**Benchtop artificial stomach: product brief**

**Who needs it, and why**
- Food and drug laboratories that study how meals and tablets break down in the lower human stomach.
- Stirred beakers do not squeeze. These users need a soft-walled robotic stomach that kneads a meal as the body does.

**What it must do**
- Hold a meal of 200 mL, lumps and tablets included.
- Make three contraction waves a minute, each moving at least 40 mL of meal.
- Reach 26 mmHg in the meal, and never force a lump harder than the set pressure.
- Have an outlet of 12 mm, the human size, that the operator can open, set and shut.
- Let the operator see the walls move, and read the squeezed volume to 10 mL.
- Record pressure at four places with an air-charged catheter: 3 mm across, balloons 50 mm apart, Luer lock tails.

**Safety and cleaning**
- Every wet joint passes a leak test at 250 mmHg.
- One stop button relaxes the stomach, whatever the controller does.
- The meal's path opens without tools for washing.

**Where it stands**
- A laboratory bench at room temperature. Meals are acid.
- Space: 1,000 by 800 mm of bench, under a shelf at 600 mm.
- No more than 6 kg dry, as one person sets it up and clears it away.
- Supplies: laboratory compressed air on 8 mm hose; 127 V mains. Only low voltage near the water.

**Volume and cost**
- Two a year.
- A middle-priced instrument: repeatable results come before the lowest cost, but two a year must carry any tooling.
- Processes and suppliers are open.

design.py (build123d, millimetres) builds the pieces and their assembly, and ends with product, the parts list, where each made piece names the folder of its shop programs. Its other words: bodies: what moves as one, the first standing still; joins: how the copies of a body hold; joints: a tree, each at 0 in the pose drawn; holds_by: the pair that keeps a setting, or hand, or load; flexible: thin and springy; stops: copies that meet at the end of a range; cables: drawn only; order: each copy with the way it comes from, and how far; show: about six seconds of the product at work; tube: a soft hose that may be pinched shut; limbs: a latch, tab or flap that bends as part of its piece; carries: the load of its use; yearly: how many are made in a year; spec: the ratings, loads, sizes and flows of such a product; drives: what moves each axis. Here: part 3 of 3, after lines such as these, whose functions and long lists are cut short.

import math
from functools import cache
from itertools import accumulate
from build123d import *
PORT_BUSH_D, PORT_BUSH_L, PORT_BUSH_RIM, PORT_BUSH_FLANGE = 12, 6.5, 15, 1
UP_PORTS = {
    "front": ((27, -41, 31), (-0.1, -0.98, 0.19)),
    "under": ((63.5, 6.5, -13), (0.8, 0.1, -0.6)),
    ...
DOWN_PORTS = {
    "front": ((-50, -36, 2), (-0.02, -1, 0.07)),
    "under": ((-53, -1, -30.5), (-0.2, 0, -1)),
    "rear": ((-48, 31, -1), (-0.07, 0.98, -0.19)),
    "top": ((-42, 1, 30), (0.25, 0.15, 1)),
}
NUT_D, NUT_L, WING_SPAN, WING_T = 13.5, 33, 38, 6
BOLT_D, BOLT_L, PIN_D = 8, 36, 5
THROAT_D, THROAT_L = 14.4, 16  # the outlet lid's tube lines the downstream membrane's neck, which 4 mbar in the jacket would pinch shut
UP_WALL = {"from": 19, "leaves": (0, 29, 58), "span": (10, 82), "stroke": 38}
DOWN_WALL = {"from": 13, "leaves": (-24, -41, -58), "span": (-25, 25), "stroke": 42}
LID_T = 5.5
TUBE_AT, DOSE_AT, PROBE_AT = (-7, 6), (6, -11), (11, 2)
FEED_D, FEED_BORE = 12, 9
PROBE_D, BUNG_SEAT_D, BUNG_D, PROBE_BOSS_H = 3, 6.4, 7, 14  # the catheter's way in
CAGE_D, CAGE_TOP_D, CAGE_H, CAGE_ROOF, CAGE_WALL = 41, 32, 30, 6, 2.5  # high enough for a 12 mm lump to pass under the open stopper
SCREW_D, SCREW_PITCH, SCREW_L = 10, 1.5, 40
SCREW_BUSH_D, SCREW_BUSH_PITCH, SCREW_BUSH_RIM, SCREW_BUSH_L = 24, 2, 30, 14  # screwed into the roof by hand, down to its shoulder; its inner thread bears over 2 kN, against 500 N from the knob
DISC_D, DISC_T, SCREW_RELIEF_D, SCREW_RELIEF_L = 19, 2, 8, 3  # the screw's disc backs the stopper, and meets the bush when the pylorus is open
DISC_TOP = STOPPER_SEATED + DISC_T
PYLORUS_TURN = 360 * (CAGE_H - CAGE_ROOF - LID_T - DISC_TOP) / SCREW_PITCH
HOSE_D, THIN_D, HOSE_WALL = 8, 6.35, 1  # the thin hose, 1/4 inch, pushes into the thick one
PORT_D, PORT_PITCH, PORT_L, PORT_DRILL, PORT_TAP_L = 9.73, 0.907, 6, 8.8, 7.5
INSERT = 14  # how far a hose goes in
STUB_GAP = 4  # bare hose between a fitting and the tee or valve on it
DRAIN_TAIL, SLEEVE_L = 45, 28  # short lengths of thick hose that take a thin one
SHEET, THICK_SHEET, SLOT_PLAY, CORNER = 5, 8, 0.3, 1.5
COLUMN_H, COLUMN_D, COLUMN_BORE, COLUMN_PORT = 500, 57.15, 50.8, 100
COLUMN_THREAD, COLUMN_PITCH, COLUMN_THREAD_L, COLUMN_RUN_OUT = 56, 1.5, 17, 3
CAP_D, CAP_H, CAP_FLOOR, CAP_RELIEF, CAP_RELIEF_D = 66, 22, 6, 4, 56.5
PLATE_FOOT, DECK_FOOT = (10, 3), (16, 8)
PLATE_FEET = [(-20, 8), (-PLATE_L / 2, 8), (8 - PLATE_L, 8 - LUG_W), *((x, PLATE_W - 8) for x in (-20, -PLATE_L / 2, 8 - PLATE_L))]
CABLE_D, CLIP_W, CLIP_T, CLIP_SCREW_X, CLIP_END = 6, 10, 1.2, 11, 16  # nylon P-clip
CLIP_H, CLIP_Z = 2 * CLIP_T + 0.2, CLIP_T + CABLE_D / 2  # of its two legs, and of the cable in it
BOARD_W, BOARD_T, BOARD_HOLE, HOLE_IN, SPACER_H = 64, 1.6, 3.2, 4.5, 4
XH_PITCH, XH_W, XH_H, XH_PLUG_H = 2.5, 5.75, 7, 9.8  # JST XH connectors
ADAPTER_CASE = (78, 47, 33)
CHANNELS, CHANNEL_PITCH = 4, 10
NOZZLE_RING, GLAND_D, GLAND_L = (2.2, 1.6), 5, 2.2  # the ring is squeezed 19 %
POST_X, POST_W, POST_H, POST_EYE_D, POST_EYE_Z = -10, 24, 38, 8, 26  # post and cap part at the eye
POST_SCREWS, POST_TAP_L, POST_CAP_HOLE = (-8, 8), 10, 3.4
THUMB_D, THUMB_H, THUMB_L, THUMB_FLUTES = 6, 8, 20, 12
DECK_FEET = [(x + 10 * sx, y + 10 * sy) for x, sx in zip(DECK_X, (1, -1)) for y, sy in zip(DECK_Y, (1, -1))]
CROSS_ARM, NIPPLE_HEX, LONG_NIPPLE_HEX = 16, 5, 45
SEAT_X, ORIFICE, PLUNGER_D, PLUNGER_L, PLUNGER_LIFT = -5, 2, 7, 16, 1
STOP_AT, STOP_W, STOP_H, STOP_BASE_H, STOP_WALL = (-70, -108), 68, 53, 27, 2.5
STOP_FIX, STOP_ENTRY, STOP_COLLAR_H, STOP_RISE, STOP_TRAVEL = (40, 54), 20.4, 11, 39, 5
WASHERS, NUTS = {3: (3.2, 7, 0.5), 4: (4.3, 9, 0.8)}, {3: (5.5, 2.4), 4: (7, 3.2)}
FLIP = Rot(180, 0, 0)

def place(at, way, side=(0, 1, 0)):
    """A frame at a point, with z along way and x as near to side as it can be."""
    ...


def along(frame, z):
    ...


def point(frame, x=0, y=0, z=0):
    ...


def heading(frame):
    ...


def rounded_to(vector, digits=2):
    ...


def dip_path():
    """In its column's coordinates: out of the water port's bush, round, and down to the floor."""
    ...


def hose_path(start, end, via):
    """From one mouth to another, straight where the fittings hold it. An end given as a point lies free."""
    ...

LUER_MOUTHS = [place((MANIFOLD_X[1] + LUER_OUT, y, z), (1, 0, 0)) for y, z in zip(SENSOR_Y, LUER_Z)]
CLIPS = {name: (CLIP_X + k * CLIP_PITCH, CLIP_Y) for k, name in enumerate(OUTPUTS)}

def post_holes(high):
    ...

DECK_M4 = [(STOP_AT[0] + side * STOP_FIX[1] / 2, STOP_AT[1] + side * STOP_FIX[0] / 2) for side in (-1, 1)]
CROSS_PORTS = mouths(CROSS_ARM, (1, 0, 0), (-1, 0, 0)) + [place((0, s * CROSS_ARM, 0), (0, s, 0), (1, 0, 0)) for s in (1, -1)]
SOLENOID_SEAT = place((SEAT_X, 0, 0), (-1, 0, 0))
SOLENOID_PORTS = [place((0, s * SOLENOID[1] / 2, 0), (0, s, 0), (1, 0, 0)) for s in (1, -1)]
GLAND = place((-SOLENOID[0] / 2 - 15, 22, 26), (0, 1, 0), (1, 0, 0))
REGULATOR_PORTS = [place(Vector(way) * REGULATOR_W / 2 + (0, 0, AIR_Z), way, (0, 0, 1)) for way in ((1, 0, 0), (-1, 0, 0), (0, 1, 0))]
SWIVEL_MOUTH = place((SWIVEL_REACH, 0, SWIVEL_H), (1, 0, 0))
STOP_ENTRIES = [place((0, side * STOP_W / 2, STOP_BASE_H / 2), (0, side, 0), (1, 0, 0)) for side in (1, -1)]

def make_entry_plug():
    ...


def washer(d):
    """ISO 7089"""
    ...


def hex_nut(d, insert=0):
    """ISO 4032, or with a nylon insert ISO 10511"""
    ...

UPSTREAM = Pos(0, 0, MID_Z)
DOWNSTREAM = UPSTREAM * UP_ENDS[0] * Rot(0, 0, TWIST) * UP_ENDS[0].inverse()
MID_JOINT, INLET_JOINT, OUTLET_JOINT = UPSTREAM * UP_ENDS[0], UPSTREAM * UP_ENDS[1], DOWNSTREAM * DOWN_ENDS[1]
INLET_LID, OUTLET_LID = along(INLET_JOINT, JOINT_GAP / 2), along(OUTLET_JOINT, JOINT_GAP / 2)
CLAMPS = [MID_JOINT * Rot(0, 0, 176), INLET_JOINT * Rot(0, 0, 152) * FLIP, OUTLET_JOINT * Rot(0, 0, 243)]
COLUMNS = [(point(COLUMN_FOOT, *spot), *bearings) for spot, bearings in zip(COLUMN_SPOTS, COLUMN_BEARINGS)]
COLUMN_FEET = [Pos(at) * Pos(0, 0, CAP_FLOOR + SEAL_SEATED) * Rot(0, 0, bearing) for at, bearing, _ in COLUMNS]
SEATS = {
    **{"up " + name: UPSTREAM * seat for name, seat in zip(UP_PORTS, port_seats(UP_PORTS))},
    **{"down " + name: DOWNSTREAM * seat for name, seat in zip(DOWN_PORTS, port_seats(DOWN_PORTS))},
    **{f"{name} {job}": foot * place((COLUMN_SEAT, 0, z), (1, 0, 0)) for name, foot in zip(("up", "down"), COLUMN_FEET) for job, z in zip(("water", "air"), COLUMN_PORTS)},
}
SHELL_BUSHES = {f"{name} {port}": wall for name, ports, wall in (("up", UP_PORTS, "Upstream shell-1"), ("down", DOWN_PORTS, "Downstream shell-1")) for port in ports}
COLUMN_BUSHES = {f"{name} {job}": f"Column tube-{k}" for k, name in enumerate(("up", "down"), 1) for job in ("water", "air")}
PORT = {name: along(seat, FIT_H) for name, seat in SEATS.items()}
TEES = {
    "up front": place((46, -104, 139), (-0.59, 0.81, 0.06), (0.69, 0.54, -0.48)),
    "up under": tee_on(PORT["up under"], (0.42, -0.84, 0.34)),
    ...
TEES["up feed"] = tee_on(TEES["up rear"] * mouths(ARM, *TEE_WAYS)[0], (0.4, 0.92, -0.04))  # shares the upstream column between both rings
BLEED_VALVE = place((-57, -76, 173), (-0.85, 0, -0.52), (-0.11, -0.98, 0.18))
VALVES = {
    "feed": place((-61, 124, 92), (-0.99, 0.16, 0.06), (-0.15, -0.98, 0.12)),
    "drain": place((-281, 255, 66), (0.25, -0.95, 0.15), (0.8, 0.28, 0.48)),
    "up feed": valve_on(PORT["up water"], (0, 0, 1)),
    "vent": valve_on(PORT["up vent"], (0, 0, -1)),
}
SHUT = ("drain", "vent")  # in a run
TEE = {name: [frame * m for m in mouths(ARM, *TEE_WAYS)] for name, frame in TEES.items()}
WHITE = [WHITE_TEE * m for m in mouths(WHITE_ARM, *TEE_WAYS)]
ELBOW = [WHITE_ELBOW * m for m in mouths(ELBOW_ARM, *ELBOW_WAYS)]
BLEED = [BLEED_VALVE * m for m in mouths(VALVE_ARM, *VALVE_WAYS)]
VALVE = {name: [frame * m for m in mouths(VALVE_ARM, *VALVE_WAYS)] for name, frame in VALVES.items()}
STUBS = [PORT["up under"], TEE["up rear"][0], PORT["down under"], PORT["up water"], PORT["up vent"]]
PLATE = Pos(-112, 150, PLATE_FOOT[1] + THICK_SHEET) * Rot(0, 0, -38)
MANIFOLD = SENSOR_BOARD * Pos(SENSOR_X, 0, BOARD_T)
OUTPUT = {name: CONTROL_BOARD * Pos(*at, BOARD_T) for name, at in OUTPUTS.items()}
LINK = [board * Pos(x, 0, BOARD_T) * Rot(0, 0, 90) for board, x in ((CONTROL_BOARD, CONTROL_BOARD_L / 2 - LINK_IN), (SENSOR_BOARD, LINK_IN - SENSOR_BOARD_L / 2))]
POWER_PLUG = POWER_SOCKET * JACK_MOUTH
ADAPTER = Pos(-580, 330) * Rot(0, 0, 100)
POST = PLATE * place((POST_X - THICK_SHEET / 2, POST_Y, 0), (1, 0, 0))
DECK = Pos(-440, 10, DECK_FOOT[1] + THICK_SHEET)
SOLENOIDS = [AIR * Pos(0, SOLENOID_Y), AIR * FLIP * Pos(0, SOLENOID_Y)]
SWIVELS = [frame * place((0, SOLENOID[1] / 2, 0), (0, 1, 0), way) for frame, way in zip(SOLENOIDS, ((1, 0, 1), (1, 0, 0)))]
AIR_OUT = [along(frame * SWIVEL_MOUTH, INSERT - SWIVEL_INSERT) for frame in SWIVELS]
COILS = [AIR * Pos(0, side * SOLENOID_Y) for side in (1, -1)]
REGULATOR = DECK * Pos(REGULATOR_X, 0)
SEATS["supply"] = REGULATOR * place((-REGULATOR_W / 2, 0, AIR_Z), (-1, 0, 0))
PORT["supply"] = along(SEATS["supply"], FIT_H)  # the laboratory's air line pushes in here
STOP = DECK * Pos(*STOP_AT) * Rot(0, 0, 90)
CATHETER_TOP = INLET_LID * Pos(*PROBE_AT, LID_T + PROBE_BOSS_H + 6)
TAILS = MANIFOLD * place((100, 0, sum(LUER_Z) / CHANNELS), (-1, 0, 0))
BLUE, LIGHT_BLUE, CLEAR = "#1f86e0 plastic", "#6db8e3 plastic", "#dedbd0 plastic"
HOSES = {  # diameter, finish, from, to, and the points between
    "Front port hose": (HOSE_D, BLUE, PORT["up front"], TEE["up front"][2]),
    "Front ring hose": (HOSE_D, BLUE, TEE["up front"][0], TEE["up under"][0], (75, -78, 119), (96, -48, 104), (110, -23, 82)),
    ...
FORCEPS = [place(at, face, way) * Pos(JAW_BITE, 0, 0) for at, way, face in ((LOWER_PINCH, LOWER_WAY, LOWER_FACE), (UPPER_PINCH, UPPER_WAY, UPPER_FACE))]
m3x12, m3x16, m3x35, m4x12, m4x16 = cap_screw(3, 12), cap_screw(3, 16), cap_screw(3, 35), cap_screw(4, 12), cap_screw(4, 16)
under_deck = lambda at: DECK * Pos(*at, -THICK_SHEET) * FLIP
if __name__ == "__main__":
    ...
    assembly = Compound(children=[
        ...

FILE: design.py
        STOP * STOP_ENTRIES[1] * make_entry_plug(),  # Hole plug-1
        *[DECK * Pos(*at, STOP_WALL) * m4x16 for at in DECK_M4],  # Stop screw
        *[under_deck(at) * washer(4) for at in DECK_M4],  # Stop washer
        *[along(under_deck(at), WASHERS[4][2]) * hex_nut(4) for at in DECK_M4],  # Stop nut
    ])


def made(name, material, finish, **more):
    return {name: {"folder": name.lower().replace(" ", "_"), "material": material, "finish": finish, **more}}


def bought(what, *parts):
    """The parts of one unit as sold: (name, material, finish, grams, and more)."""
    return {name: {"bought": what, "material": material, "finish": finish, "grams": grams, **(more[0] if more else {})} for name, material, finish, grams, *more in parts}


def thread(male, d, pitch, frame, deep):
    return {"male": male, "d": d, "pitch": pitch, "from": rounded_to(frame.position), "to": rounded_to(point(frame, z=-deep))}


def pipe_threads(male, *frames):
    return {"threads": [thread(male, PORT_D, PORT_PITCH, frame, PORT_L if male else PORT_L + 2) for frame in frames]}


def copies(name, *numbers):
    return [f"{name}-{n}" for n in numbers]


def put(names, way, travel=40):
    return {"put": names, "from": rounded_to(heading(way) if isinstance(way, Location) else way, 5), "travel": travel}


def hose_piece(name, d, finish, long):
    return bought(f"polyurethane hose {d} x {d - 2 * HOSE_WALL:g}, cut to {round(long)} mm", (name, "TPU", finish, round(long * (d - HOSE_WALL) * HOSE_WALL * 0.0038, 1), {"flexible": True, "tube": d}))


def laid(name, k=1):
    return {"put": [f"{name}-{k}"], "in_place": "threaded"}


def cable(d, finish, *frames):
    """Through frames or (point, direction) pairs."""
    pairs = [(f.position, heading(f)) if isinstance(f, Location) else f for f in frames]
    return {"d": d, "finish": finish, "through": [["frame", rounded_to(at), rounded_to(Vector(way).normalized())] for at, way in pairs]}


def output_cable(name, *on):
    """Up from its plug, down through its clip, and along the bench."""
    plug, (x, y) = OUTPUT[name], CLIPS[name]
    level = [PLATE * place((x, y + dy, z), (0, -1, 0), ABOVE) for dy, z in ((CLIP_W / 2, CLIP_Z), (-CLIP_W / 2, CLIP_Z), (-50, CABLE_D / 2 - PLATE.position.Z))]
    return cable(CABLE_D, "black rubber", along(plug, XH_PLUG_H), plug * place((0, -3 * CABLE_D, XH_PLUG_H + 3 * CABLE_D), (0, -1, 0), ABOVE), *level, *on)


def mouth_of(frame):
    return rounded_to(point(frame, z=-INSERT / 2))


def axis_of(frame):
    return {"at": rounded_to(frame.position), "axis": rounded_to(heading(frame), 5)}


MILKY, COLLAR_BLUE, STEEL = "#d9d9d2 plastic", "#2243d6 plastic", "stainless steel 304"
ABOVE, BELOW = (0, 0, 1), (0, 0, -1)
CHAMBERS = ("upstream", "downstream")
FITTING = {name: k for k, name in enumerate(SEATS, 1)}
BUSHES = [(f"{piece}-{k}", name, wall) for piece, ports in (("Port bush", SHELL_BUSHES), ("Column bush", COLUMN_BUSHES)) for k, (name, wall) in enumerate(ports.items(), 1)]

# Every push-in port: its mouth, and the copy that holds the hose there
GRIPS = [
    *((mouth, f"Fitting-{FITTING[name]}") for name, mouth in PORT.items()),
    *((mouth, f"Tee-{k}") for k, three in enumerate(TEE.values(), 1) for mouth in three),
    *((mouth, f"Hand valve body-{k}") for k, two in enumerate(VALVE.values(), 1) for mouth in two),
    *((mouth, name) for group, name in ((WHITE, "White tee-1"), (ELBOW, "White elbow-1"), (BLEED, "Bleed valve body-1")) for mouth in group),
    *((mouth, f"Push-in elbow body-{k}") for k, mouth in enumerate(AIR_OUT, 1)),
]
HOSE_JOINS = [[name + "-1", holder, "press"] for name, (_, _, *ends) in HOSES.items() for end in ends[:2] for mouth, holder in GRIPS if mouth is end]
STUB_JOINS = [[f"Hose stub-{k}", holder, "press"] for k, start in enumerate(STUBS, 1) for mouth, holder in GRIPS if (mouth.position - point(start, z=STUB_GAP / 2)).length < STUB_GAP]


def fittings(*names):
    return [put([f"{part}-{FITTING[name]}" for part in ("Fitting", "Fitting seal", "Fitting collar")], SEATS[name], 20) for name in names]


def bushes(piece):
    return [put([bush], SEATS[name], 12) for bush, name, wall in BUSHES if wall == piece]


def tee_step(name, arm):
    k = list(TEES).index(name)
    three = range(3 * k + 1, 3 * k + 4)
    return put([f"Tee-{k + 1}", *copies("Tee ring", *three), *copies("Tee collar", *three)], -heading(TEE[name][arm]), 16)


def stub_step(k):
    return put([f"Hose stub-{k}"], STUBS[k - 1], 20)


def valve_step(name, arm):
    k = list(VALVES).index(name) + 1
    return put([f"Hand valve body-{k}", f"Hand valve knob-{k}", *copies("Hand valve collar", 2 * k - 1, 2 * k)], -heading(VALVE[name][arm]), 16)


def clamp_steps(k, turn=0):
    frame = CLAMPS[k - 1]
    side = frame.y_axis.direction
    first = put([f"Clamp bolt half-{k}", f"Clamp bolt-{k}", f"Clamp pin-{2 * k}"], -(frame * Rot(0, 0, turn)).y_axis.direction, 35)
    if turn:
        first["turn"] = {**axis_of(frame), "angle": turn}
    return [first, put([f"Clamp fork half-{k}"], side, 35), put([f"Clamp pin-{2 * k - 1}"], frame if k == 3 else frame * FLIP, 19), put([f"Wing nut-{k}"], side, 22)]


def column_steps(k, name):
    ends = [step for n, way in ((2 * k - 1, BELOW), (2 * k, ABOVE)) for step in (put([f"Cap seal-{n}"], way, 10), put([f"Column cap-{n}"], way, 25))]
    bearing = math.radians(COLUMNS[k - 1][2])
    steps = [{"put": [f"Column tube-{k}"]}, *bushes(f"Column tube-{k}"), laid("Dip tube", k), *ends, *fittings(name + " water", name + " air"), put([f"Level scale-{k}"], (math.cos(bearing), math.sin(bearing), 0), 10)]
    return [{"group": name + " column", "steps": steps}, put([f"@{name} column"], ABOVE, 20)]


def folds(name, of, frame, wall, across):
    """The jacket's water folds both sides of a membrane in, each as two leaves that meet in a crease. across: the axis along which the leaves follow each other."""
    first, crease, last = wall["leaves"]
    limbs = []
    for face, side in (("front", -1), ("rear", 1)):
        for tag, root in zip("AB", (first, last)):
            lo, hi = [0, 0, 0], [0, 0, 0]
            for k, span in ((across, (root, crease)), (1, (side * wall["from"], side * 40)), (2 - across, wall["span"])):
                lo[k], hi[k] = sorted(span)
            at, leaf = [(a + b) / 2 for a, b in zip(lo, hi)], [0, 0, 0]
            at[across], at[1], leaf[across] = root, side * wall["from"], crease - root
            hinge = frame * place(at, Vector(leaf).cross(Vector(0, -side, 0)))
            limbs.append({"name": f"{name} {face} {tag}", "of": of, "box": [lo, hi], **axis_of(hinge), "range": [0, wall["stroke"]]})
    return limbs


UP_FOLDS = folds("upstream", "Upstream membrane-1", UPSTREAM, UP_WALL, 2)
DOWN_FOLDS = folds("downstream", "Downstream membrane-1", DOWNSTREAM, DOWN_WALL, 0)


def air(up, down):
    """Each solenoid valve on (1) or off (0)."""
    return {"move": {name + " valve": on * PLUNGER_LIFT for name, on in zip(CHAMBERS, (up, down))}, "seconds": 0.15}


def squeeze(up, down, seconds):
    """Both chambers, each by a share of its stroke."""
    return {"move": {limb["name"]: share * limb["range"][1] for limbs, share in ((UP_FOLDS, up), (DOWN_FOLDS, down)) for limb in limbs}, "seconds": seconds}


product = {
    "name": "Soft robotic artificial stomach",
    "yearly": 2,
    "pieces": {
        **made("Stand base", "acrylic", "clear"), **made("Tall cradle", "acrylic", "clear"), **made("Short cradle", "acrylic", "clear"), **made("Gusset", "acrylic", "clear"), **made("Stand foot", "acrylic", "clear"),
        **made("Upstream shell", "resin", "clear"), **made("Downstream shell", "resin", "clear"), **made("Ferrule", "ABS", MILKY),
        **made("Port bush", "brass C360", "brass", threads=[thread(False, PORT_D, PORT_PITCH, Pos(), PORT_BUSH_L)]),
        **made("Column bush", "acrylic", "clear", threads=[thread(False, PORT_D, PORT_PITCH, Pos(), PORT_TAP_L)]),
        **made("Screw bush", "acrylic", "clear", threads=[thread(False, SCREW_D, SCREW_PITCH, Pos(), SCREW_BUSH_L), thread(True, SCREW_BUSH_D, SCREW_BUSH_PITCH, Pos(0, 0, CAGE_ROOF - SCREW_BUSH_L), CAGE_ROOF)]),
        **made("Upstream membrane", "silicone", MILKY, flexible=True), **made("Downstream membrane", "silicone", MILKY, flexible=True),
        **made("Inlet lid", "resin", MILKY), **made("Outlet lid", "resin", "clear", threads=[thread(False, SCREW_BUSH_D, SCREW_BUSH_PITCH, Pos(0, 0, CAGE_H), CAGE_ROOF)]),
        **made("Stopper", "silicone", "#6b3fa0 plastic"), **made("Pylorus knob", "resin", MILKY),
        **made("Pylorus screw", "ABS", "#e2d8b8 plastic", threads=[thread(True, SCREW_D, SCREW_PITCH, Pos(0, 0, DISC_TOP + SCREW_L), SCREW_L - SCREW_RELIEF_L)]),
        **made("Column tube", "acrylic", "clear", threads=[thread(True, COLUMN_THREAD, COLUMN_PITCH, Pos(0, 0, z), COLUMN_THREAD_L) for z in (COLUMN_THREAD_L, COLUMN_H)]),
        **made("Column cap", "acrylic", "clear", threads=[thread(False, COLUMN_THREAD, COLUMN_PITCH, Pos(0, 0, CAP_H), CAP_H - CAP_FLOOR - CAP_RELIEF)]),
        **made("Column foot", "acrylic", "clear"), **made("Cap seal", "silicone", "clear"), **made("Level scale", "acrylic", "white plastic"),
        **made("Instrument plate", "acrylic", "clear"), **made("Valve deck", "acrylic", "clear"),
        **made("Guide post", "acrylic", "clear", threads=[thread(False, 3, 0.5, hole, POST_TAP_L) for hole in post_holes(POST_EYE_Z)]), **made("Post cap", "acrylic", "clear"),
        **made("Sensor board", "FR4", "green"), **made("Control board", "FR4", "green"), **made("Manifold", "resin", "clear"),
        **bought("sanitary clamp 1 1/2 inch, single hinge, ISO 2852", ("Clamp fork half", STEEL, "chrome", 80), ("Clamp bolt half", STEEL, "chrome", 83), ("Clamp pin", STEEL, "chrome", 2.7),
                 ("Clamp bolt", STEEL, "chrome", 16, {"threads": [thread(True, BOLT_D, 1.25, place((0, BOLT_L, 0), (0, 1, 0), (1, 0, 0)), BOLT_L - 10)]}), ("Wing nut", STEEL, "chrome", 37, {"threads": [thread(False, BOLT_D, 1.25, Pos(0, 0, NUT_L), NUT_L)]})),
        **bought("haemostatic clamp (locking forceps), straight, 120 mm", ("Forceps", "stainless steel 420", "chrome", 22)),
        **bought("silicone tube 12 x 9, cut to 52 mm", ("Feed tube", "silicone", "clear", 2.6, {"tube": FEED_D})),

        **bought("push-in fitting G1/8 with O-ring, 8 mm tube, straight, for water, 10 bar", ("Fitting", "brass", "nickel", 16, pipe_threads(True, Pos())), ("Fitting seal", "rubber NBR", "black rubber", 0.1), ("Fitting collar", "pom", COLLAR_BLUE, 0.4)),
        **bought("push-in tee, 8 mm tube, for water, 10 bar", ("Tee", "pbt", "black plastic", 9), ("Tee ring", "brass", "nickel", 0.8), ("Tee collar", "pom", "#1668e0 plastic", 0.4)),
        **bought("push-in tee, 8 mm tube, white, for water, 10 bar", ("White tee", "pbt", "#d8d8d4 plastic", 10), ("White tee ring", "brass", "nickel", 0.8), ("White tee collar", "pom", "#d6d4c0 plastic", 0.4)),
        **bought("push-in union elbow, 8 mm tube, white, for water, 10 bar", ("White elbow", "pbt", "#d8d8d4 plastic", 6), ("White elbow collar", "pom", "#d8d8d4 plastic", 0.4)),
        **bought("push-in hand valve, 1/4 inch tube, quarter turn", ("Bleed valve body", "pbt", "black plastic", 16), ("Bleed valve knob", "pom", "#3c50c8 plastic", 6), ("Bleed valve collar", "pom", "#4a58c8 plastic", 0.4)),
        **bought("push-in hand valve, 8 mm tube, quarter turn", ("Hand valve body", "pbt", "black plastic", 16), ("Hand valve knob", "pom", "#2a5ad0 plastic", 6), ("Hand valve collar", "pom", COLLAR_BLUE, 0.4)),
        **hose_piece("Hose stub", HOSE_D, BLUE, 2 * INSERT + STUB_GAP), **hose_piece("Drain tail", HOSE_D, BLUE, DRAIN_TAIL), **hose_piece("Dosing sleeve", HOSE_D, LIGHT_BLUE, SLEEVE_L),
        **hose_piece("Dip tube", HOSE_D, "clear", dip_path().length),
        **{k: v for name, (d, finish, start, end, *via) in HOSES.items() for k, v in hose_piece(name, d, finish, hose_path(start, end, via).length).items()},
        **bought("syringe 10 mL, Luer lock", ("Syringe barrel", "PP", "clear", 4), ("Syringe plunger", "PP", "white plastic", 3)),
        **bought("check valve, female Luer lock to hose barb 4.5", ("Check valve", "PP", "clear", 1.2)),
        **bought("silicone bung 7 mm, bored for a 3 mm probe", ("Bung", "silicone", "#d8d0a8 plastic", 0.4)),
        **bought("air-charged manometry catheter 3 x 1200, four balloons 50 mm apart", ("Catheter", "silicone", "white plastic", 9, {"flexible": True})),
        **bought("male Luer lock connector for 1.6 mm tube", ("Luer plug", "PP", "white plastic", 0.5)),
        **bought("female Luer lock connector, bond-in stub 5 mm", ("Luer socket", "PC", "clear", 0.4)),
        **bought("Luer-activated valve, female Luer lock, closed at rest, bond-in stub 5 mm", ("Charging valve", "PC", "clear", 0.7)),
        **bought("gauge pressure sensor 2SMPP-02, 0 to 37 kPa", ("Pressure sensor", "PPS", "white plastic", 0.2)),
        **bought("cross Rp1/8, female", ("Cross", "brass", "nickel", 38, pipe_threads(False, *CROSS_PORTS))),
        **bought("hexagon nipple R1/8", ("Nipple", "brass", "nickel", 8, pipe_threads(True, Pos(), Pos(0, 0, NIPPLE_HEX) * FLIP))),
        **bought("hexagon nipple R1/8, long", ("Long nipple", "brass", "nickel", 41, pipe_threads(True, Pos(), Pos(0, 0, LONG_NIPPLE_HEX) * FLIP))),
        **bought("capsule pressure gauge 63, 0 to 160 mbar, R1/8 below", ("Gauge case", "mild steel S235", "black paint", 140, pipe_threads(True, place((0, 0, 0), (1, 0, 0)))), ("Gauge dial", "aluminium", "white paint", 3)),
        **bought("solenoid valve 3/2, direct acting, G1/8, 0 to 8 bar, 12 V DC 3 W, closed at rest", ("Solenoid body", "aluminium", "aluminium", 51, pipe_threads(False, *SOLENOID_PORTS)),
                 ("Solenoid plunger", "stainless steel 430", "steel", 3.5), ("Solenoid coil", "pa6 over copper", "black plastic", 70)),
        **bought("push-in elbow G1/8, 8 mm tube, swivelling, 10 bar", ("Push-in elbow stud", "brass", "nickel", 8, pipe_threads(True, Pos())), ("Push-in elbow body", "pbt", "black plastic", 5.6), ("Push-in elbow collar", "pom", COLLAR_BLUE, 0.4)),
        **bought("precision air regulator G1/8, 5 to 100 mbar, relieving", ("Regulator", "aluminium", "grey paint", 120, pipe_threads(False, *REGULATOR_PORTS))),
        **bought("relief valve R1/8, 150 mbar", ("Relief valve", "brass", "brass", 24, pipe_threads(True, Pos()))),
        **bought("emergency stop station 68 x 68, 40 mm head, 1 NC", ("Emergency stop base", "abs", "grey plastic", 60), ("Emergency stop lid", "abs", "yellow plastic", 40),
                 ("Emergency stop collar", "pa6", "black plastic", 14), ("Emergency stop head", "pa6", "red plastic", 14)),
        **bought("snap-in cable gland for an M20 entry, cable 6 to 13 mm, nylon", ("Cable gland", "pa6", "grey plastic", 11)),
        **bought("hole plug 20 mm, flat head 24, panel 0.8 to 3.2", ("Hole plug", "pa66", "black plastic", 1.3)),
        **bought("nylon P-clip 6 mm, 10 wide, M4, black", ("Cable clip", "pa6", "black plastic", 0.65, {"flexible": True})),
        **bought("JST XH connector, 2 ways, 3 A", ("Output socket", "PA6", "white plastic", 0.2), ("Output plug", "PA6", "white plastic", 0.2)),
        **bought("JST XH connector, 3 ways, 3 A", ("Stop socket", "PA6", "white plastic", 0.3), ("Stop plug", "PA6", "white plastic", 0.3)),
        **bought("JST XH connector, 6 ways, 3 A", ("Link socket", "PA6", "white plastic", 0.6), ("Link plug", "PA6", "white plastic", 0.5)),
        **bought("DC barrel socket 5.5 x 2.1, for boards, 24 V 2.5 A", ("Power socket", "pbt", "black plastic", 1.2), ("Power contacts", "brass, nickel-plated", "nickel", 0.4)),
        **bought("DC plug 5.5 x 2.1", ("Power plug", "PVC", "black plastic", 4)),
        **bought("microSD card socket, for boards", ("Card socket", "PA6", "black plastic", 0.4)),
        **bought("microSD card, 8 GB", ("Memory card", "PC", "black plastic", 0.3)),
        **bought("plug-in power supply 127 V to 12 V, 1.5 A, 18 W, NEMA 1-15, double insulated, short-circuit proof", ("Mains adapter", "abs", "black plastic", 87)),
        **bought(f"round spacer M3 x {SPACER_H}, bore 3.2, outside 6, nylon", ("Spacer", "PA6", "white plastic", 0.1)),
        **bought(f"knurled thumb screw M3 x {THUMB_L}, head {THUMB_D} x {THUMB_H}, black nylon", ("Thumb screw", "PA6", "black plastic", 0.4, {"threads": [thread(True, 3, 0.5, Pos(), THUMB_L)]})),
        "Nozzle seal": {"bought": "ORING {}x{}".format(*NOZZLE_RING)},
        "Plate foot": {"bought": "FOOT {}x{}".format(*PLATE_FOOT), "finish": "clear"}, "Deck foot": {"bought": "FOOT {}x{}".format(*DECK_FOOT), "finish": "clear"},
        "Board screw": {"bought": "ISO4762 M3x12"}, "Manifold screw": {"bought": "ISO4762 M3x16"}, "Clip screw": {"bought": "ISO4762 M4x12"}, "Clip washer": {"bought": "ISO7089 M4"},
        "Deck screw": {"bought": "ISO4762 M3x35"}, "Deck washer": {"bought": "ISO7089 M3"}, "Deck nut": {"bought": "ISO10511 M3"},
        "Stop screw": {"bought": "ISO4762 M4x16"}, "Stop washer": {"bought": "ISO7089 M4"}, "Stop nut": {"bought": "ISO4032 M4"},
    },
    "bodies": {"frame": [], "pylorus screw": ["Pylorus screw-1", "Stopper-1", "Pylorus knob-1"], "bleed knob": ["Bleed valve knob-1"], **{name + " knob": [f"Hand valve knob-{k}"] for k, name in enumerate(VALVES, 1)},
               "stop head": ["Emergency stop head-1"], **{f"plunger {k}": [f"Solenoid plunger-{k}"] for k in (1, 2)}, **{f"elbow collar {k}": [f"Push-in elbow collar-{k}"] for k in (1, 2)}},
    "joins": [
        ["Stand base-1", "Tall cradle-1", "glue"], ["Stand base-1", "Short cradle-1", "glue"], ["Stand foot-1", "Stand base-1", "glue"],
        *[[f"Gusset-{k}", other, "glue"] for k in range(1, 5) for other in ("Stand base-1", "Tall cradle-1" if k < 3 else "Short cradle-1")],
        ["Upstream shell-1", "Tall cradle-1", "rests"], ["Downstream shell-1", "Short cradle-1", "rests"],
        *[[f"Ferrule-{k}", "Upstream shell-1" if k < 3 else "Downstream shell-1", "glue"] for k in range(1, 5)],
        *[[bush, wall, "glue"] for bush, _, wall in BUSHES], ["Dip tube-1", "Column bush-1", "press"], ["Dip tube-2", "Column bush-3", "press"], ["Pylorus knob-1", "Pylorus screw-1", "glue"],
        *[[f"Clamp {half} half-{k}", held, "clamp"] for k, pair in enumerate((("Ferrule-1", "Ferrule-3"), ("Ferrule-2", "Inlet lid-1"), ("Ferrule-4", "Outlet lid-1")), 1) for held in pair for half in ("fork", "bolt")],
        ["Stopper-1", "Pylorus screw-1", "snap"], ["Feed tube-1", "Inlet lid-1", "press"], ["Dosing sleeve-1", "Inlet lid-1", "press"], ["Bung-1", "Inlet lid-1", "press"], ["Catheter-1", "Bung-1", "press"],
        *[[f"Forceps-{k}", "Feed tube-1", "clamp"] for k in (1, 2)],
        *HOSE_JOINS, *STUB_JOINS,
        ["Drain tail-1", "Hand valve body-2", "press"], ["Thin drain hose-1", "Drain tail-1", "press"], ["Thin bleed hose-1", "Bleed hose-1", "press"],
        ["Dosing hose-1", "Dosing sleeve-1", "press"], ["Check valve-1", "Dosing hose-1", "press"],
        *[[f"Level scale-{k}", f"Column tube-{k}", "glue"] for k in (1, 2)],
        *[[f"Column cap-{k}", "Column foot-1", "glue"] for k in (1, 3)],
        ["Guide post-1", "Instrument plate-1", "glue"], ["Cable gland-1", "Emergency stop base-1", "snap"], ["Hole plug-1", "Emergency stop base-1", "snap"],
        ["Power plug-1", "Power contacts-1", "press"],  # the contacts' springs hold it
        *[[name, "Control board-1", "solder"] for name in ("Stop socket-1", *copies("Output socket", 1, 2), "Link socket-1", "Power socket-1", "Card socket-1")], ["Link socket-2", "Sensor board-1", "solder"],
        ["Memory card-1", "Card socket-1", "press"],
        *[[f"{foot}-{k}", plate, "glue"] for foot, plate, spots in (("Plate foot", "Instrument plate-1", PLATE_FEET), ("Deck foot", "Valve deck-1", DECK_FEET)) for k in range(1, len(spots) + 1)],
        *[join for k in range(1, CHANNELS + 1) for join in ([f"Pressure sensor-{k}", "Sensor board-1", "solder"], [f"Luer socket-{k}", "Manifold-1", "glue"], [f"Charging valve-{k}", "Manifold-1", "glue"])],
        *[[f"Luer plug-{k}", f"Luer socket-{k}", "press"] for k in range(1, CHANNELS + 1)], ["Syringe barrel-1", "Check valve-1", "press"],
    ],
    "joints": [
        {"name": "pylorus", "type": "screw", "on": "frame", "moves": "pylorus screw", **axis_of(OUTLET_LID), "pitch": SCREW_PITCH, "range": [0, PYLORUS_TURN]},
        {"name": "bleed", "type": "hinge", "on": "frame", "moves": "bleed knob", **axis_of(BLEED_VALVE), "range": [-90, 0], "holds_by": ["Bleed valve knob-1", "Bleed valve body-1"]},
        *[{"name": name, "type": "hinge", "on": "frame", "moves": name + " knob", **axis_of(frame), "range": [-90, 0] if name in SHUT else [0, 90], "holds_by": [f"Hand valve knob-{k}", f"Hand valve body-{k}"]}
          for k, (name, frame) in enumerate(VALVES.items(), 1)],
        *[{"name": name + " valve", "type": "slide", "on": "frame", "moves": f"plunger {k}", **axis_of(frame * SOLENOID_SEAT), "range": [0, PLUNGER_LIFT]} for k, (name, frame) in enumerate(zip(CHAMBERS, SOLENOIDS), 1)],
        {"name": "stop", "type": "slide", "on": "frame", "moves": "stop head", **axis_of(along(STOP, STOP_H + STOP_RISE) * FLIP), "range": [0, STOP_TRAVEL], "holds_by": ["Emergency stop head-1", "Emergency stop collar-1"]},
        *[{"name": f"release {k}", "type": "slide", "on": "frame", "moves": f"elbow collar {k}", **axis_of(frame * SWIVEL_MOUTH * FLIP), "range": [0, 1], "holds_by": "hand"} for k, frame in enumerate(SWIVELS, 1)],
    ],
    "stops": [{"joint": "pylorus", "at": 0, "between": ["Pylorus screw-1", "Outlet lid-1"]}, {"joint": "pylorus", "at": PYLORUS_TURN, "between": ["Pylorus screw-1", "Screw bush-1"]}],
    "limbs": UP_FOLDS + DOWN_FOLDS,
    # The controller moves the two solenoid plungers. Each lets the air onto a column, whose water works a soft actuator: the shell is its fixed part and the membrane its moving one.
    # Torque of that water on each leaf: rated at 26 mmHg, peak at the regulator's 100 mbar. A stroke takes 5 s of the 20 s cycle
    "drives": [
        *[{"joint": name + " valve", "by": [f"Solenoid coil-{k}", f"Solenoid plunger-{k}"], "rated": 3, "peak": 5, "speed": 50} for k, name in enumerate(CHAMBERS, 1)],
        *[{"joint": limb["name"], "by": [jacket, limb["name"]], "rated": rated, "peak": peak, "speed": 8}
          for limbs, jacket, rated, peak in ((UP_FOLDS, "Upstream shell-1", 0.07, 0.2), (DOWN_FOLDS, "Downstream shell-1", 0.015, 0.04)) for limb in limbs],
    ],
    # 12 V 1.5 A from the adapter, through the power socket, a 1.1 A fuse and a diode, to the control board and its Arduino Nano.
    # 12 V switched: through the stop button (1 NC, cable to pins 1 and 3 of the three-way stop socket) to both solenoids, 0.25 A each, on Q1 and Q2 with a flyback diode each.
    # With the button down or the supply off, both valves drop and vent their columns; D2 of the Nano reads the button.
    # 5 V 25 mA from the Nano, through the link lead, to the sensor board; its four pressure signals return to A0 to A3.
    # The Nano writes them to the memory card ten times a second, over SPI; the card has its own 3.3 V regulator and level shifter on the control board.
    "cables": [
        cable(3.5, "black rubber", ADAPTER * place((ADAPTER_CASE[0] / 2, 0, ADAPTER_CASE[2] / 2), (1, 0, 0)), ((-545, 495, 2), (1, 0.4, 0)), along(POWER_PLUG, 30) * FLIP),
        output_cable("stop", ((-595, 120, 3), (-0.2, -1, 0)), ((-615, -60, 16), (0, -1, 0.25)), STOP * along(STOP_ENTRIES[0], 25) * FLIP, STOP * STOP_ENTRIES[0] * FLIP, STOP * Pos(0, 3, STOP_H - 10)),
        output_cable("upstream valve", ((-467, 160, 3), (0, -1, 0)), COILS[0] * GLAND * FLIP),
        output_cable("downstream valve", ((-445, 190, 3), (0, -1, 0)), ((-450, 55, 76), (-0.2, -1, 0)), COILS[1] * GLAND * FLIP),
        cable(4, "grey rubber", along(LINK[0], XH_PLUG_H), ((point(LINK[0], z=25) + point(LINK[1], z=25)) / 2, PLATE.x_axis.direction), along(LINK[1], XH_PLUG_H) * FLIP),
        cable(PROBE_D, "white plastic", CATHETER_TOP, ((46, 28, 222), (0.2, 1, 0)), ((100, 108, 170), (0.4, 0.4, -1)), ((108, 126, 65), (-0.3, 0.1, -1)), ((-40, 125, 22), (-1, 0.1, 0.1)), POST * Pos(0, POST_EYE_Z, THICK_SHEET / 2) * FLIP, TAILS),
        *[cable(1.6, "white plastic", TAILS, MANIFOLD * along(frame, 14) * FLIP) for frame in LUER_MOUTHS],
    ],
    "order": [
        {"group": "stand", "steps": [{"put": ["Stand base-1"]}, put(["Tall cradle-1"], (1, 0, 0), 20), put(["Short cradle-1"], (-1, 0, 0)), put(copies("Gusset", 1, 2, 3, 4), ABOVE, 16), put(["Stand foot-1"], BELOW, 16)]},
        {"put": ["@stand"]},
        {"group": "body", "steps": [
            {"put": ["Upstream shell-1"]}, *bushes("Upstream shell-1"), put(["Ferrule-1"], MID_JOINT * FLIP, 10), put(["Ferrule-2"], INLET_JOINT, 10), *fittings(*("up " + name for name in UP_PORTS)), laid("Upstream membrane"),
            {"group": "downstream", "steps": [{"put": ["Downstream shell-1"]}, *bushes("Downstream shell-1"), put(["Ferrule-3"], MID_JOINT, 10), put(["Ferrule-4"], OUTLET_JOINT, 10), *fittings(*("down " + name for name in DOWN_PORTS)), laid("Downstream membrane")]},
            put(["@downstream"], MID_JOINT * FLIP, 20), *clamp_steps(1, turn=90),
            {"group": "outlet", "steps": [
                {"put": ["Outlet lid-1"]}, {"group": "pylorus", "steps": [{"put": ["Pylorus screw-1"]}, put(["Stopper-1"], OUTLET_LID * FLIP, 6), put(["Screw bush-1"], OUTLET_LID, 30), put(["Pylorus knob-1"], OUTLET_LID, 14)]}, put(["@pylorus"], OUTLET_LID, CAGE_H),
            ]},
            put(["@outlet"], OUTLET_LID, THROAT_L + 10), *clamp_steps(3),
            put(["Inlet lid-1"], INLET_LID, 15), *clamp_steps(2), laid("Catheter"), put(["Bung-1"], INLET_LID, 14),
            stub_step(3), tee_step("down under", 2),  # over the stand's foot there is no room to push this tee on
        ]},
        put(["@body"], ABOVE, 60),
        put(["Column foot-1"], ABOVE), *column_steps(1, "up"), *column_steps(2, "down"),
        {"group": "deck", "steps": [
            {"put": ["Valve deck-1"]}, put(copies("Deck foot", 1, 2, 3, 4), BELOW, 10),
            {"group": "air train", "steps": [
                {"put": ["Cross-1"]}, put(["Long nipple-1"], (-1, 0, 0), 10), put(["Regulator-1"], (-1, 0, 0), 10), put(["Relief valve-1"], (0, 1, 0), 10), *fittings("supply"),
                *[put(names, (0, side, 0), 10) for k, side in ((1, 1), (2, -1)) for names in ([f"Nipple-{k}"], [f"Solenoid {part}-{k}" for part in ("body", "plunger", "coil")], [f"Push-in elbow {part}-{k}" for part in ("stud", "body", "collar")])],
                put(["Gauge case-1", "Gauge dial-1"], (1, 0, 0), 10),  # last: as a valve is screwed onto its nipple, its coil swings through the gauge's place
            ]},
            put(["@air train"], ABOVE, 20), *[put(copies(name, *range(1, 7)), way) for name, way in (("Deck screw", ABOVE), ("Deck washer", BELOW), ("Deck nut", BELOW))],
            put(["Emergency stop base-1"], ABOVE), *[put(copies(name, 1, 2), way) for name, way in (("Stop screw", ABOVE), ("Stop washer", BELOW), ("Stop nut", BELOW))],
            put(["Cable gland-1"], STOP * STOP_ENTRIES[0], 12), put(["Hole plug-1"], STOP * STOP_ENTRIES[1], 12), put([f"Emergency stop {part}-1" for part in ("lid", "collar", "head")], ABOVE),
        ]},
        put(["@deck"], ABOVE),
        {"group": "instruments", "steps": [
            {"put": ["Instrument plate-1"]}, put(copies("Plate foot", *range(1, 7)), BELOW, 10), put(["Guide post-1"], ABOVE, 10), put(["Post cap-1"], ABOVE, 10), put(copies("Thumb screw", 1, 2), ABOVE, 25), put(copies("Spacer", *range(1, 9)), ABOVE, 10),
            {"group": "sensors", "steps": [{"put": ["Sensor board-1"]}, *[put(copies(name, 1, 2, 3, 4), ABOVE, 10) for name in ("Pressure sensor", "Nozzle seal")], put(["Link socket-2"], ABOVE, 10)]},
            {"group": "control", "steps": [{"put": ["Control board-1"]}, put(["Stop socket-1", *copies("Output socket", 1, 2), "Link socket-1", "Power socket-1", "Power contacts-1", "Card socket-1"], ABOVE, 10), put(["Memory card-1"], -PLATE.y_axis.direction, 14)]},
            put(["@sensors"], ABOVE), put(["@control"], ABOVE),
            {"group": "manifold", "steps": [{"put": ["Manifold-1"]}, put(copies("Luer socket", 1, 2, 3, 4), PLATE.x_axis.direction, 10), put(copies("Charging valve", 1, 2, 3, 4), ABOVE, 10)]}, put(["@manifold"], ABOVE),
            put(copies("Board screw", *range(1, 7)), ABOVE), put(copies("Manifold screw", 1, 2), ABOVE), put(copies("Luer plug", 1, 2, 3, 4), PLATE.x_axis.direction, 10),
        ]},
        put(["@instruments"], ABOVE), put(["Stop plug-1", *copies("Output plug", 1, 2), *copies("Link plug", 1, 2)], ABOVE, 10),
        *[put(copies(name, 1, 2, 3), ABOVE, 20) for name in ("Cable clip", "Clip washer", "Clip screw")], put(["Power plug-1"], POWER_PLUG, 12), put(["Mains adapter-1"], ABOVE),
        put(["Dosing sleeve-1"], INLET_LID, 12), put(["Feed tube-1"], INLET_LID, 12), laid("Dosing hose"), put(["Check valve-1"], BELOW, 12), put(["Syringe barrel-1", "Syringe plunger-1"], BELOW, 10),
        stub_step(1), tee_step("up under", 2), laid("Lower rear hose"), tee_step("up rear", 2), stub_step(2), tee_step("up feed", 2),
        stub_step(4), valve_step("up feed", 0), stub_step(5), valve_step("vent", 0),
        laid("Front port hose"), tee_step("up front", 2), laid("Front ring hose"), laid("Rear ring hose"), laid("Upstream feed hose"),
        laid("Upper port hose"), put(["White tee-1", *copies("White tee ring", 1, 2, 3), *copies("White tee collar", 1, 2, 3)], -heading(WHITE[2]), 16), laid("Outer loop hose"),
        laid("Upper rear hose"), tee_step("up inner", 2), laid("Cross hose"), laid("Inner loop hose"),
        laid("Bleed hose"), laid("Thin bleed hose"), put(["Bleed valve body-1", "Bleed valve knob-1", *copies("Bleed valve collar", 1, 2)], -heading(BLEED[0]), 15),
        laid("Elbow hose"), put(["White elbow-1", *copies("White elbow collar", 1, 2)], -heading(ELBOW[1]), 16), laid("Lower ring hose"),
        laid("Side ring hose"), tee_step("down side", 0), laid("Arch hose"), laid("Drain hose"), valve_step("drain", 0), put(["Drain tail-1"], VALVE["drain"][1], 16), laid("Thin drain hose"),
        laid("Rear port hose"), valve_step("feed", 0), laid("Downstream feed hose"), laid("Upstream air hose"), laid("Downstream air hose"),
        *[put([f"Forceps-{k}"], frame.x_axis.direction, 22) for k, frame in enumerate(FORCEPS, 1)],
    ],
    "show": [
        air(1, 0), {"move": {"vent": -90}, "seconds": 0.25}, {"move": {"vent": 0}, "seconds": 0.25}, squeeze(1, 0, 0.8), air(0, 1), squeeze(0, 1, 0.8),
        # The pylorus is turned only with both columns vented, over one of the laboratory's dishes. The meal then wells out of the cage at 0.3 m/s, as fast as the feed hose passes water
        air(0, 0), squeeze(0, 0, 0.4), {"move": {"pylorus": PYLORUS_TURN}, "seconds": 0.7},
        # The upstream chamber empties first, through the slack downstream one, and stays flat while that follows
        air(1, 0), squeeze(1, 0, 0.7), air(1, 1), squeeze(1, 1, 0.5), air(0, 0), squeeze(0, 0, 0.4), {"move": {"pylorus": 0}, "seconds": 0.5},
    ],
    "carries": [{"on": ["Upstream shell-1", "Downstream shell-1"], "newtons": 3}],  # meal and jacket water
    "spec": {
        "grams": 5100,
        "volts": 12, "watts": 7,  # with both valves on
        "loads": [{"in": name, "bar": 0.33} for name in ("Upstream shell-1", "Downstream shell-1", "Column tube-1")],  # leak test at 250 mmHg
        "flows": [
            # From the regulator through each valve to its column, and from there out of the valve's exhaust; a stroke's 10 mL/s need 0.9 mm at 5 mbar
            *[{"of": "air", "bar": 0.1, "in": rounded_to(point(REGULATOR * REGULATOR_PORTS[0])), "out": mouth_of(PORT[port]), "open": {name + " valve": PLUNGER_LIFT}, "shut": {name + " valve": 0}, "bore": 0.9}
              for name, port in zip(CHAMBERS, ("up air", "down air"))],
            *[{"of": "air", "bar": 0.1, "in": mouth_of(PORT[port]), "out": rounded_to(point(frame * SOLENOID_SEAT, z=2 * PLUNGER_L)), "open": {name + " valve": 0}, "shut": {name + " valve": PLUNGER_LIFT}, "bore": 0.9}
              for name, port, frame in zip(CHAMBERS, ("up air", "down air"), SOLENOIDS)],
            # From the foot of each dip tube to its jacket, and out of the upstream one's crown
            *[{"of": "water", "bar": 0.1, "in": rounded_to(point(foot * Pos(dip_path() @ 1), z=2)), "out": mouth_of(PORT[port]), "open": {valve: 0}, "shut": {valve: 90}, "bore": 3}
              for foot, port, valve in ((COLUMN_FEET[0], "up front", "up feed"), (COLUMN_FEET[0], "up outer", "up feed"), (COLUMN_FEET[1], "down rear", "feed"), (COLUMN_FEET[1], "down front", "feed"))],
            {"of": "water", "bar": 0.1, "in": mouth_of(PORT["up front"]), "out": mouth_of(VALVE["vent"][1]), "open": {"vent": -90}, "shut": {"vent": 0}, "bore": 2},
            {"of": "water", "bar": 0.035, "in": rounded_to(point(INLET_LID, *TUBE_AT, 2)), "out": rounded_to(point(OUTLET_LID, 0, CAGE_D / 2 - 4, LID_T + 3)), "open": {"pylorus": PYLORUS_TURN}, "shut": {"pylorus": 0}, "bore": 2},
        ],
    },
}
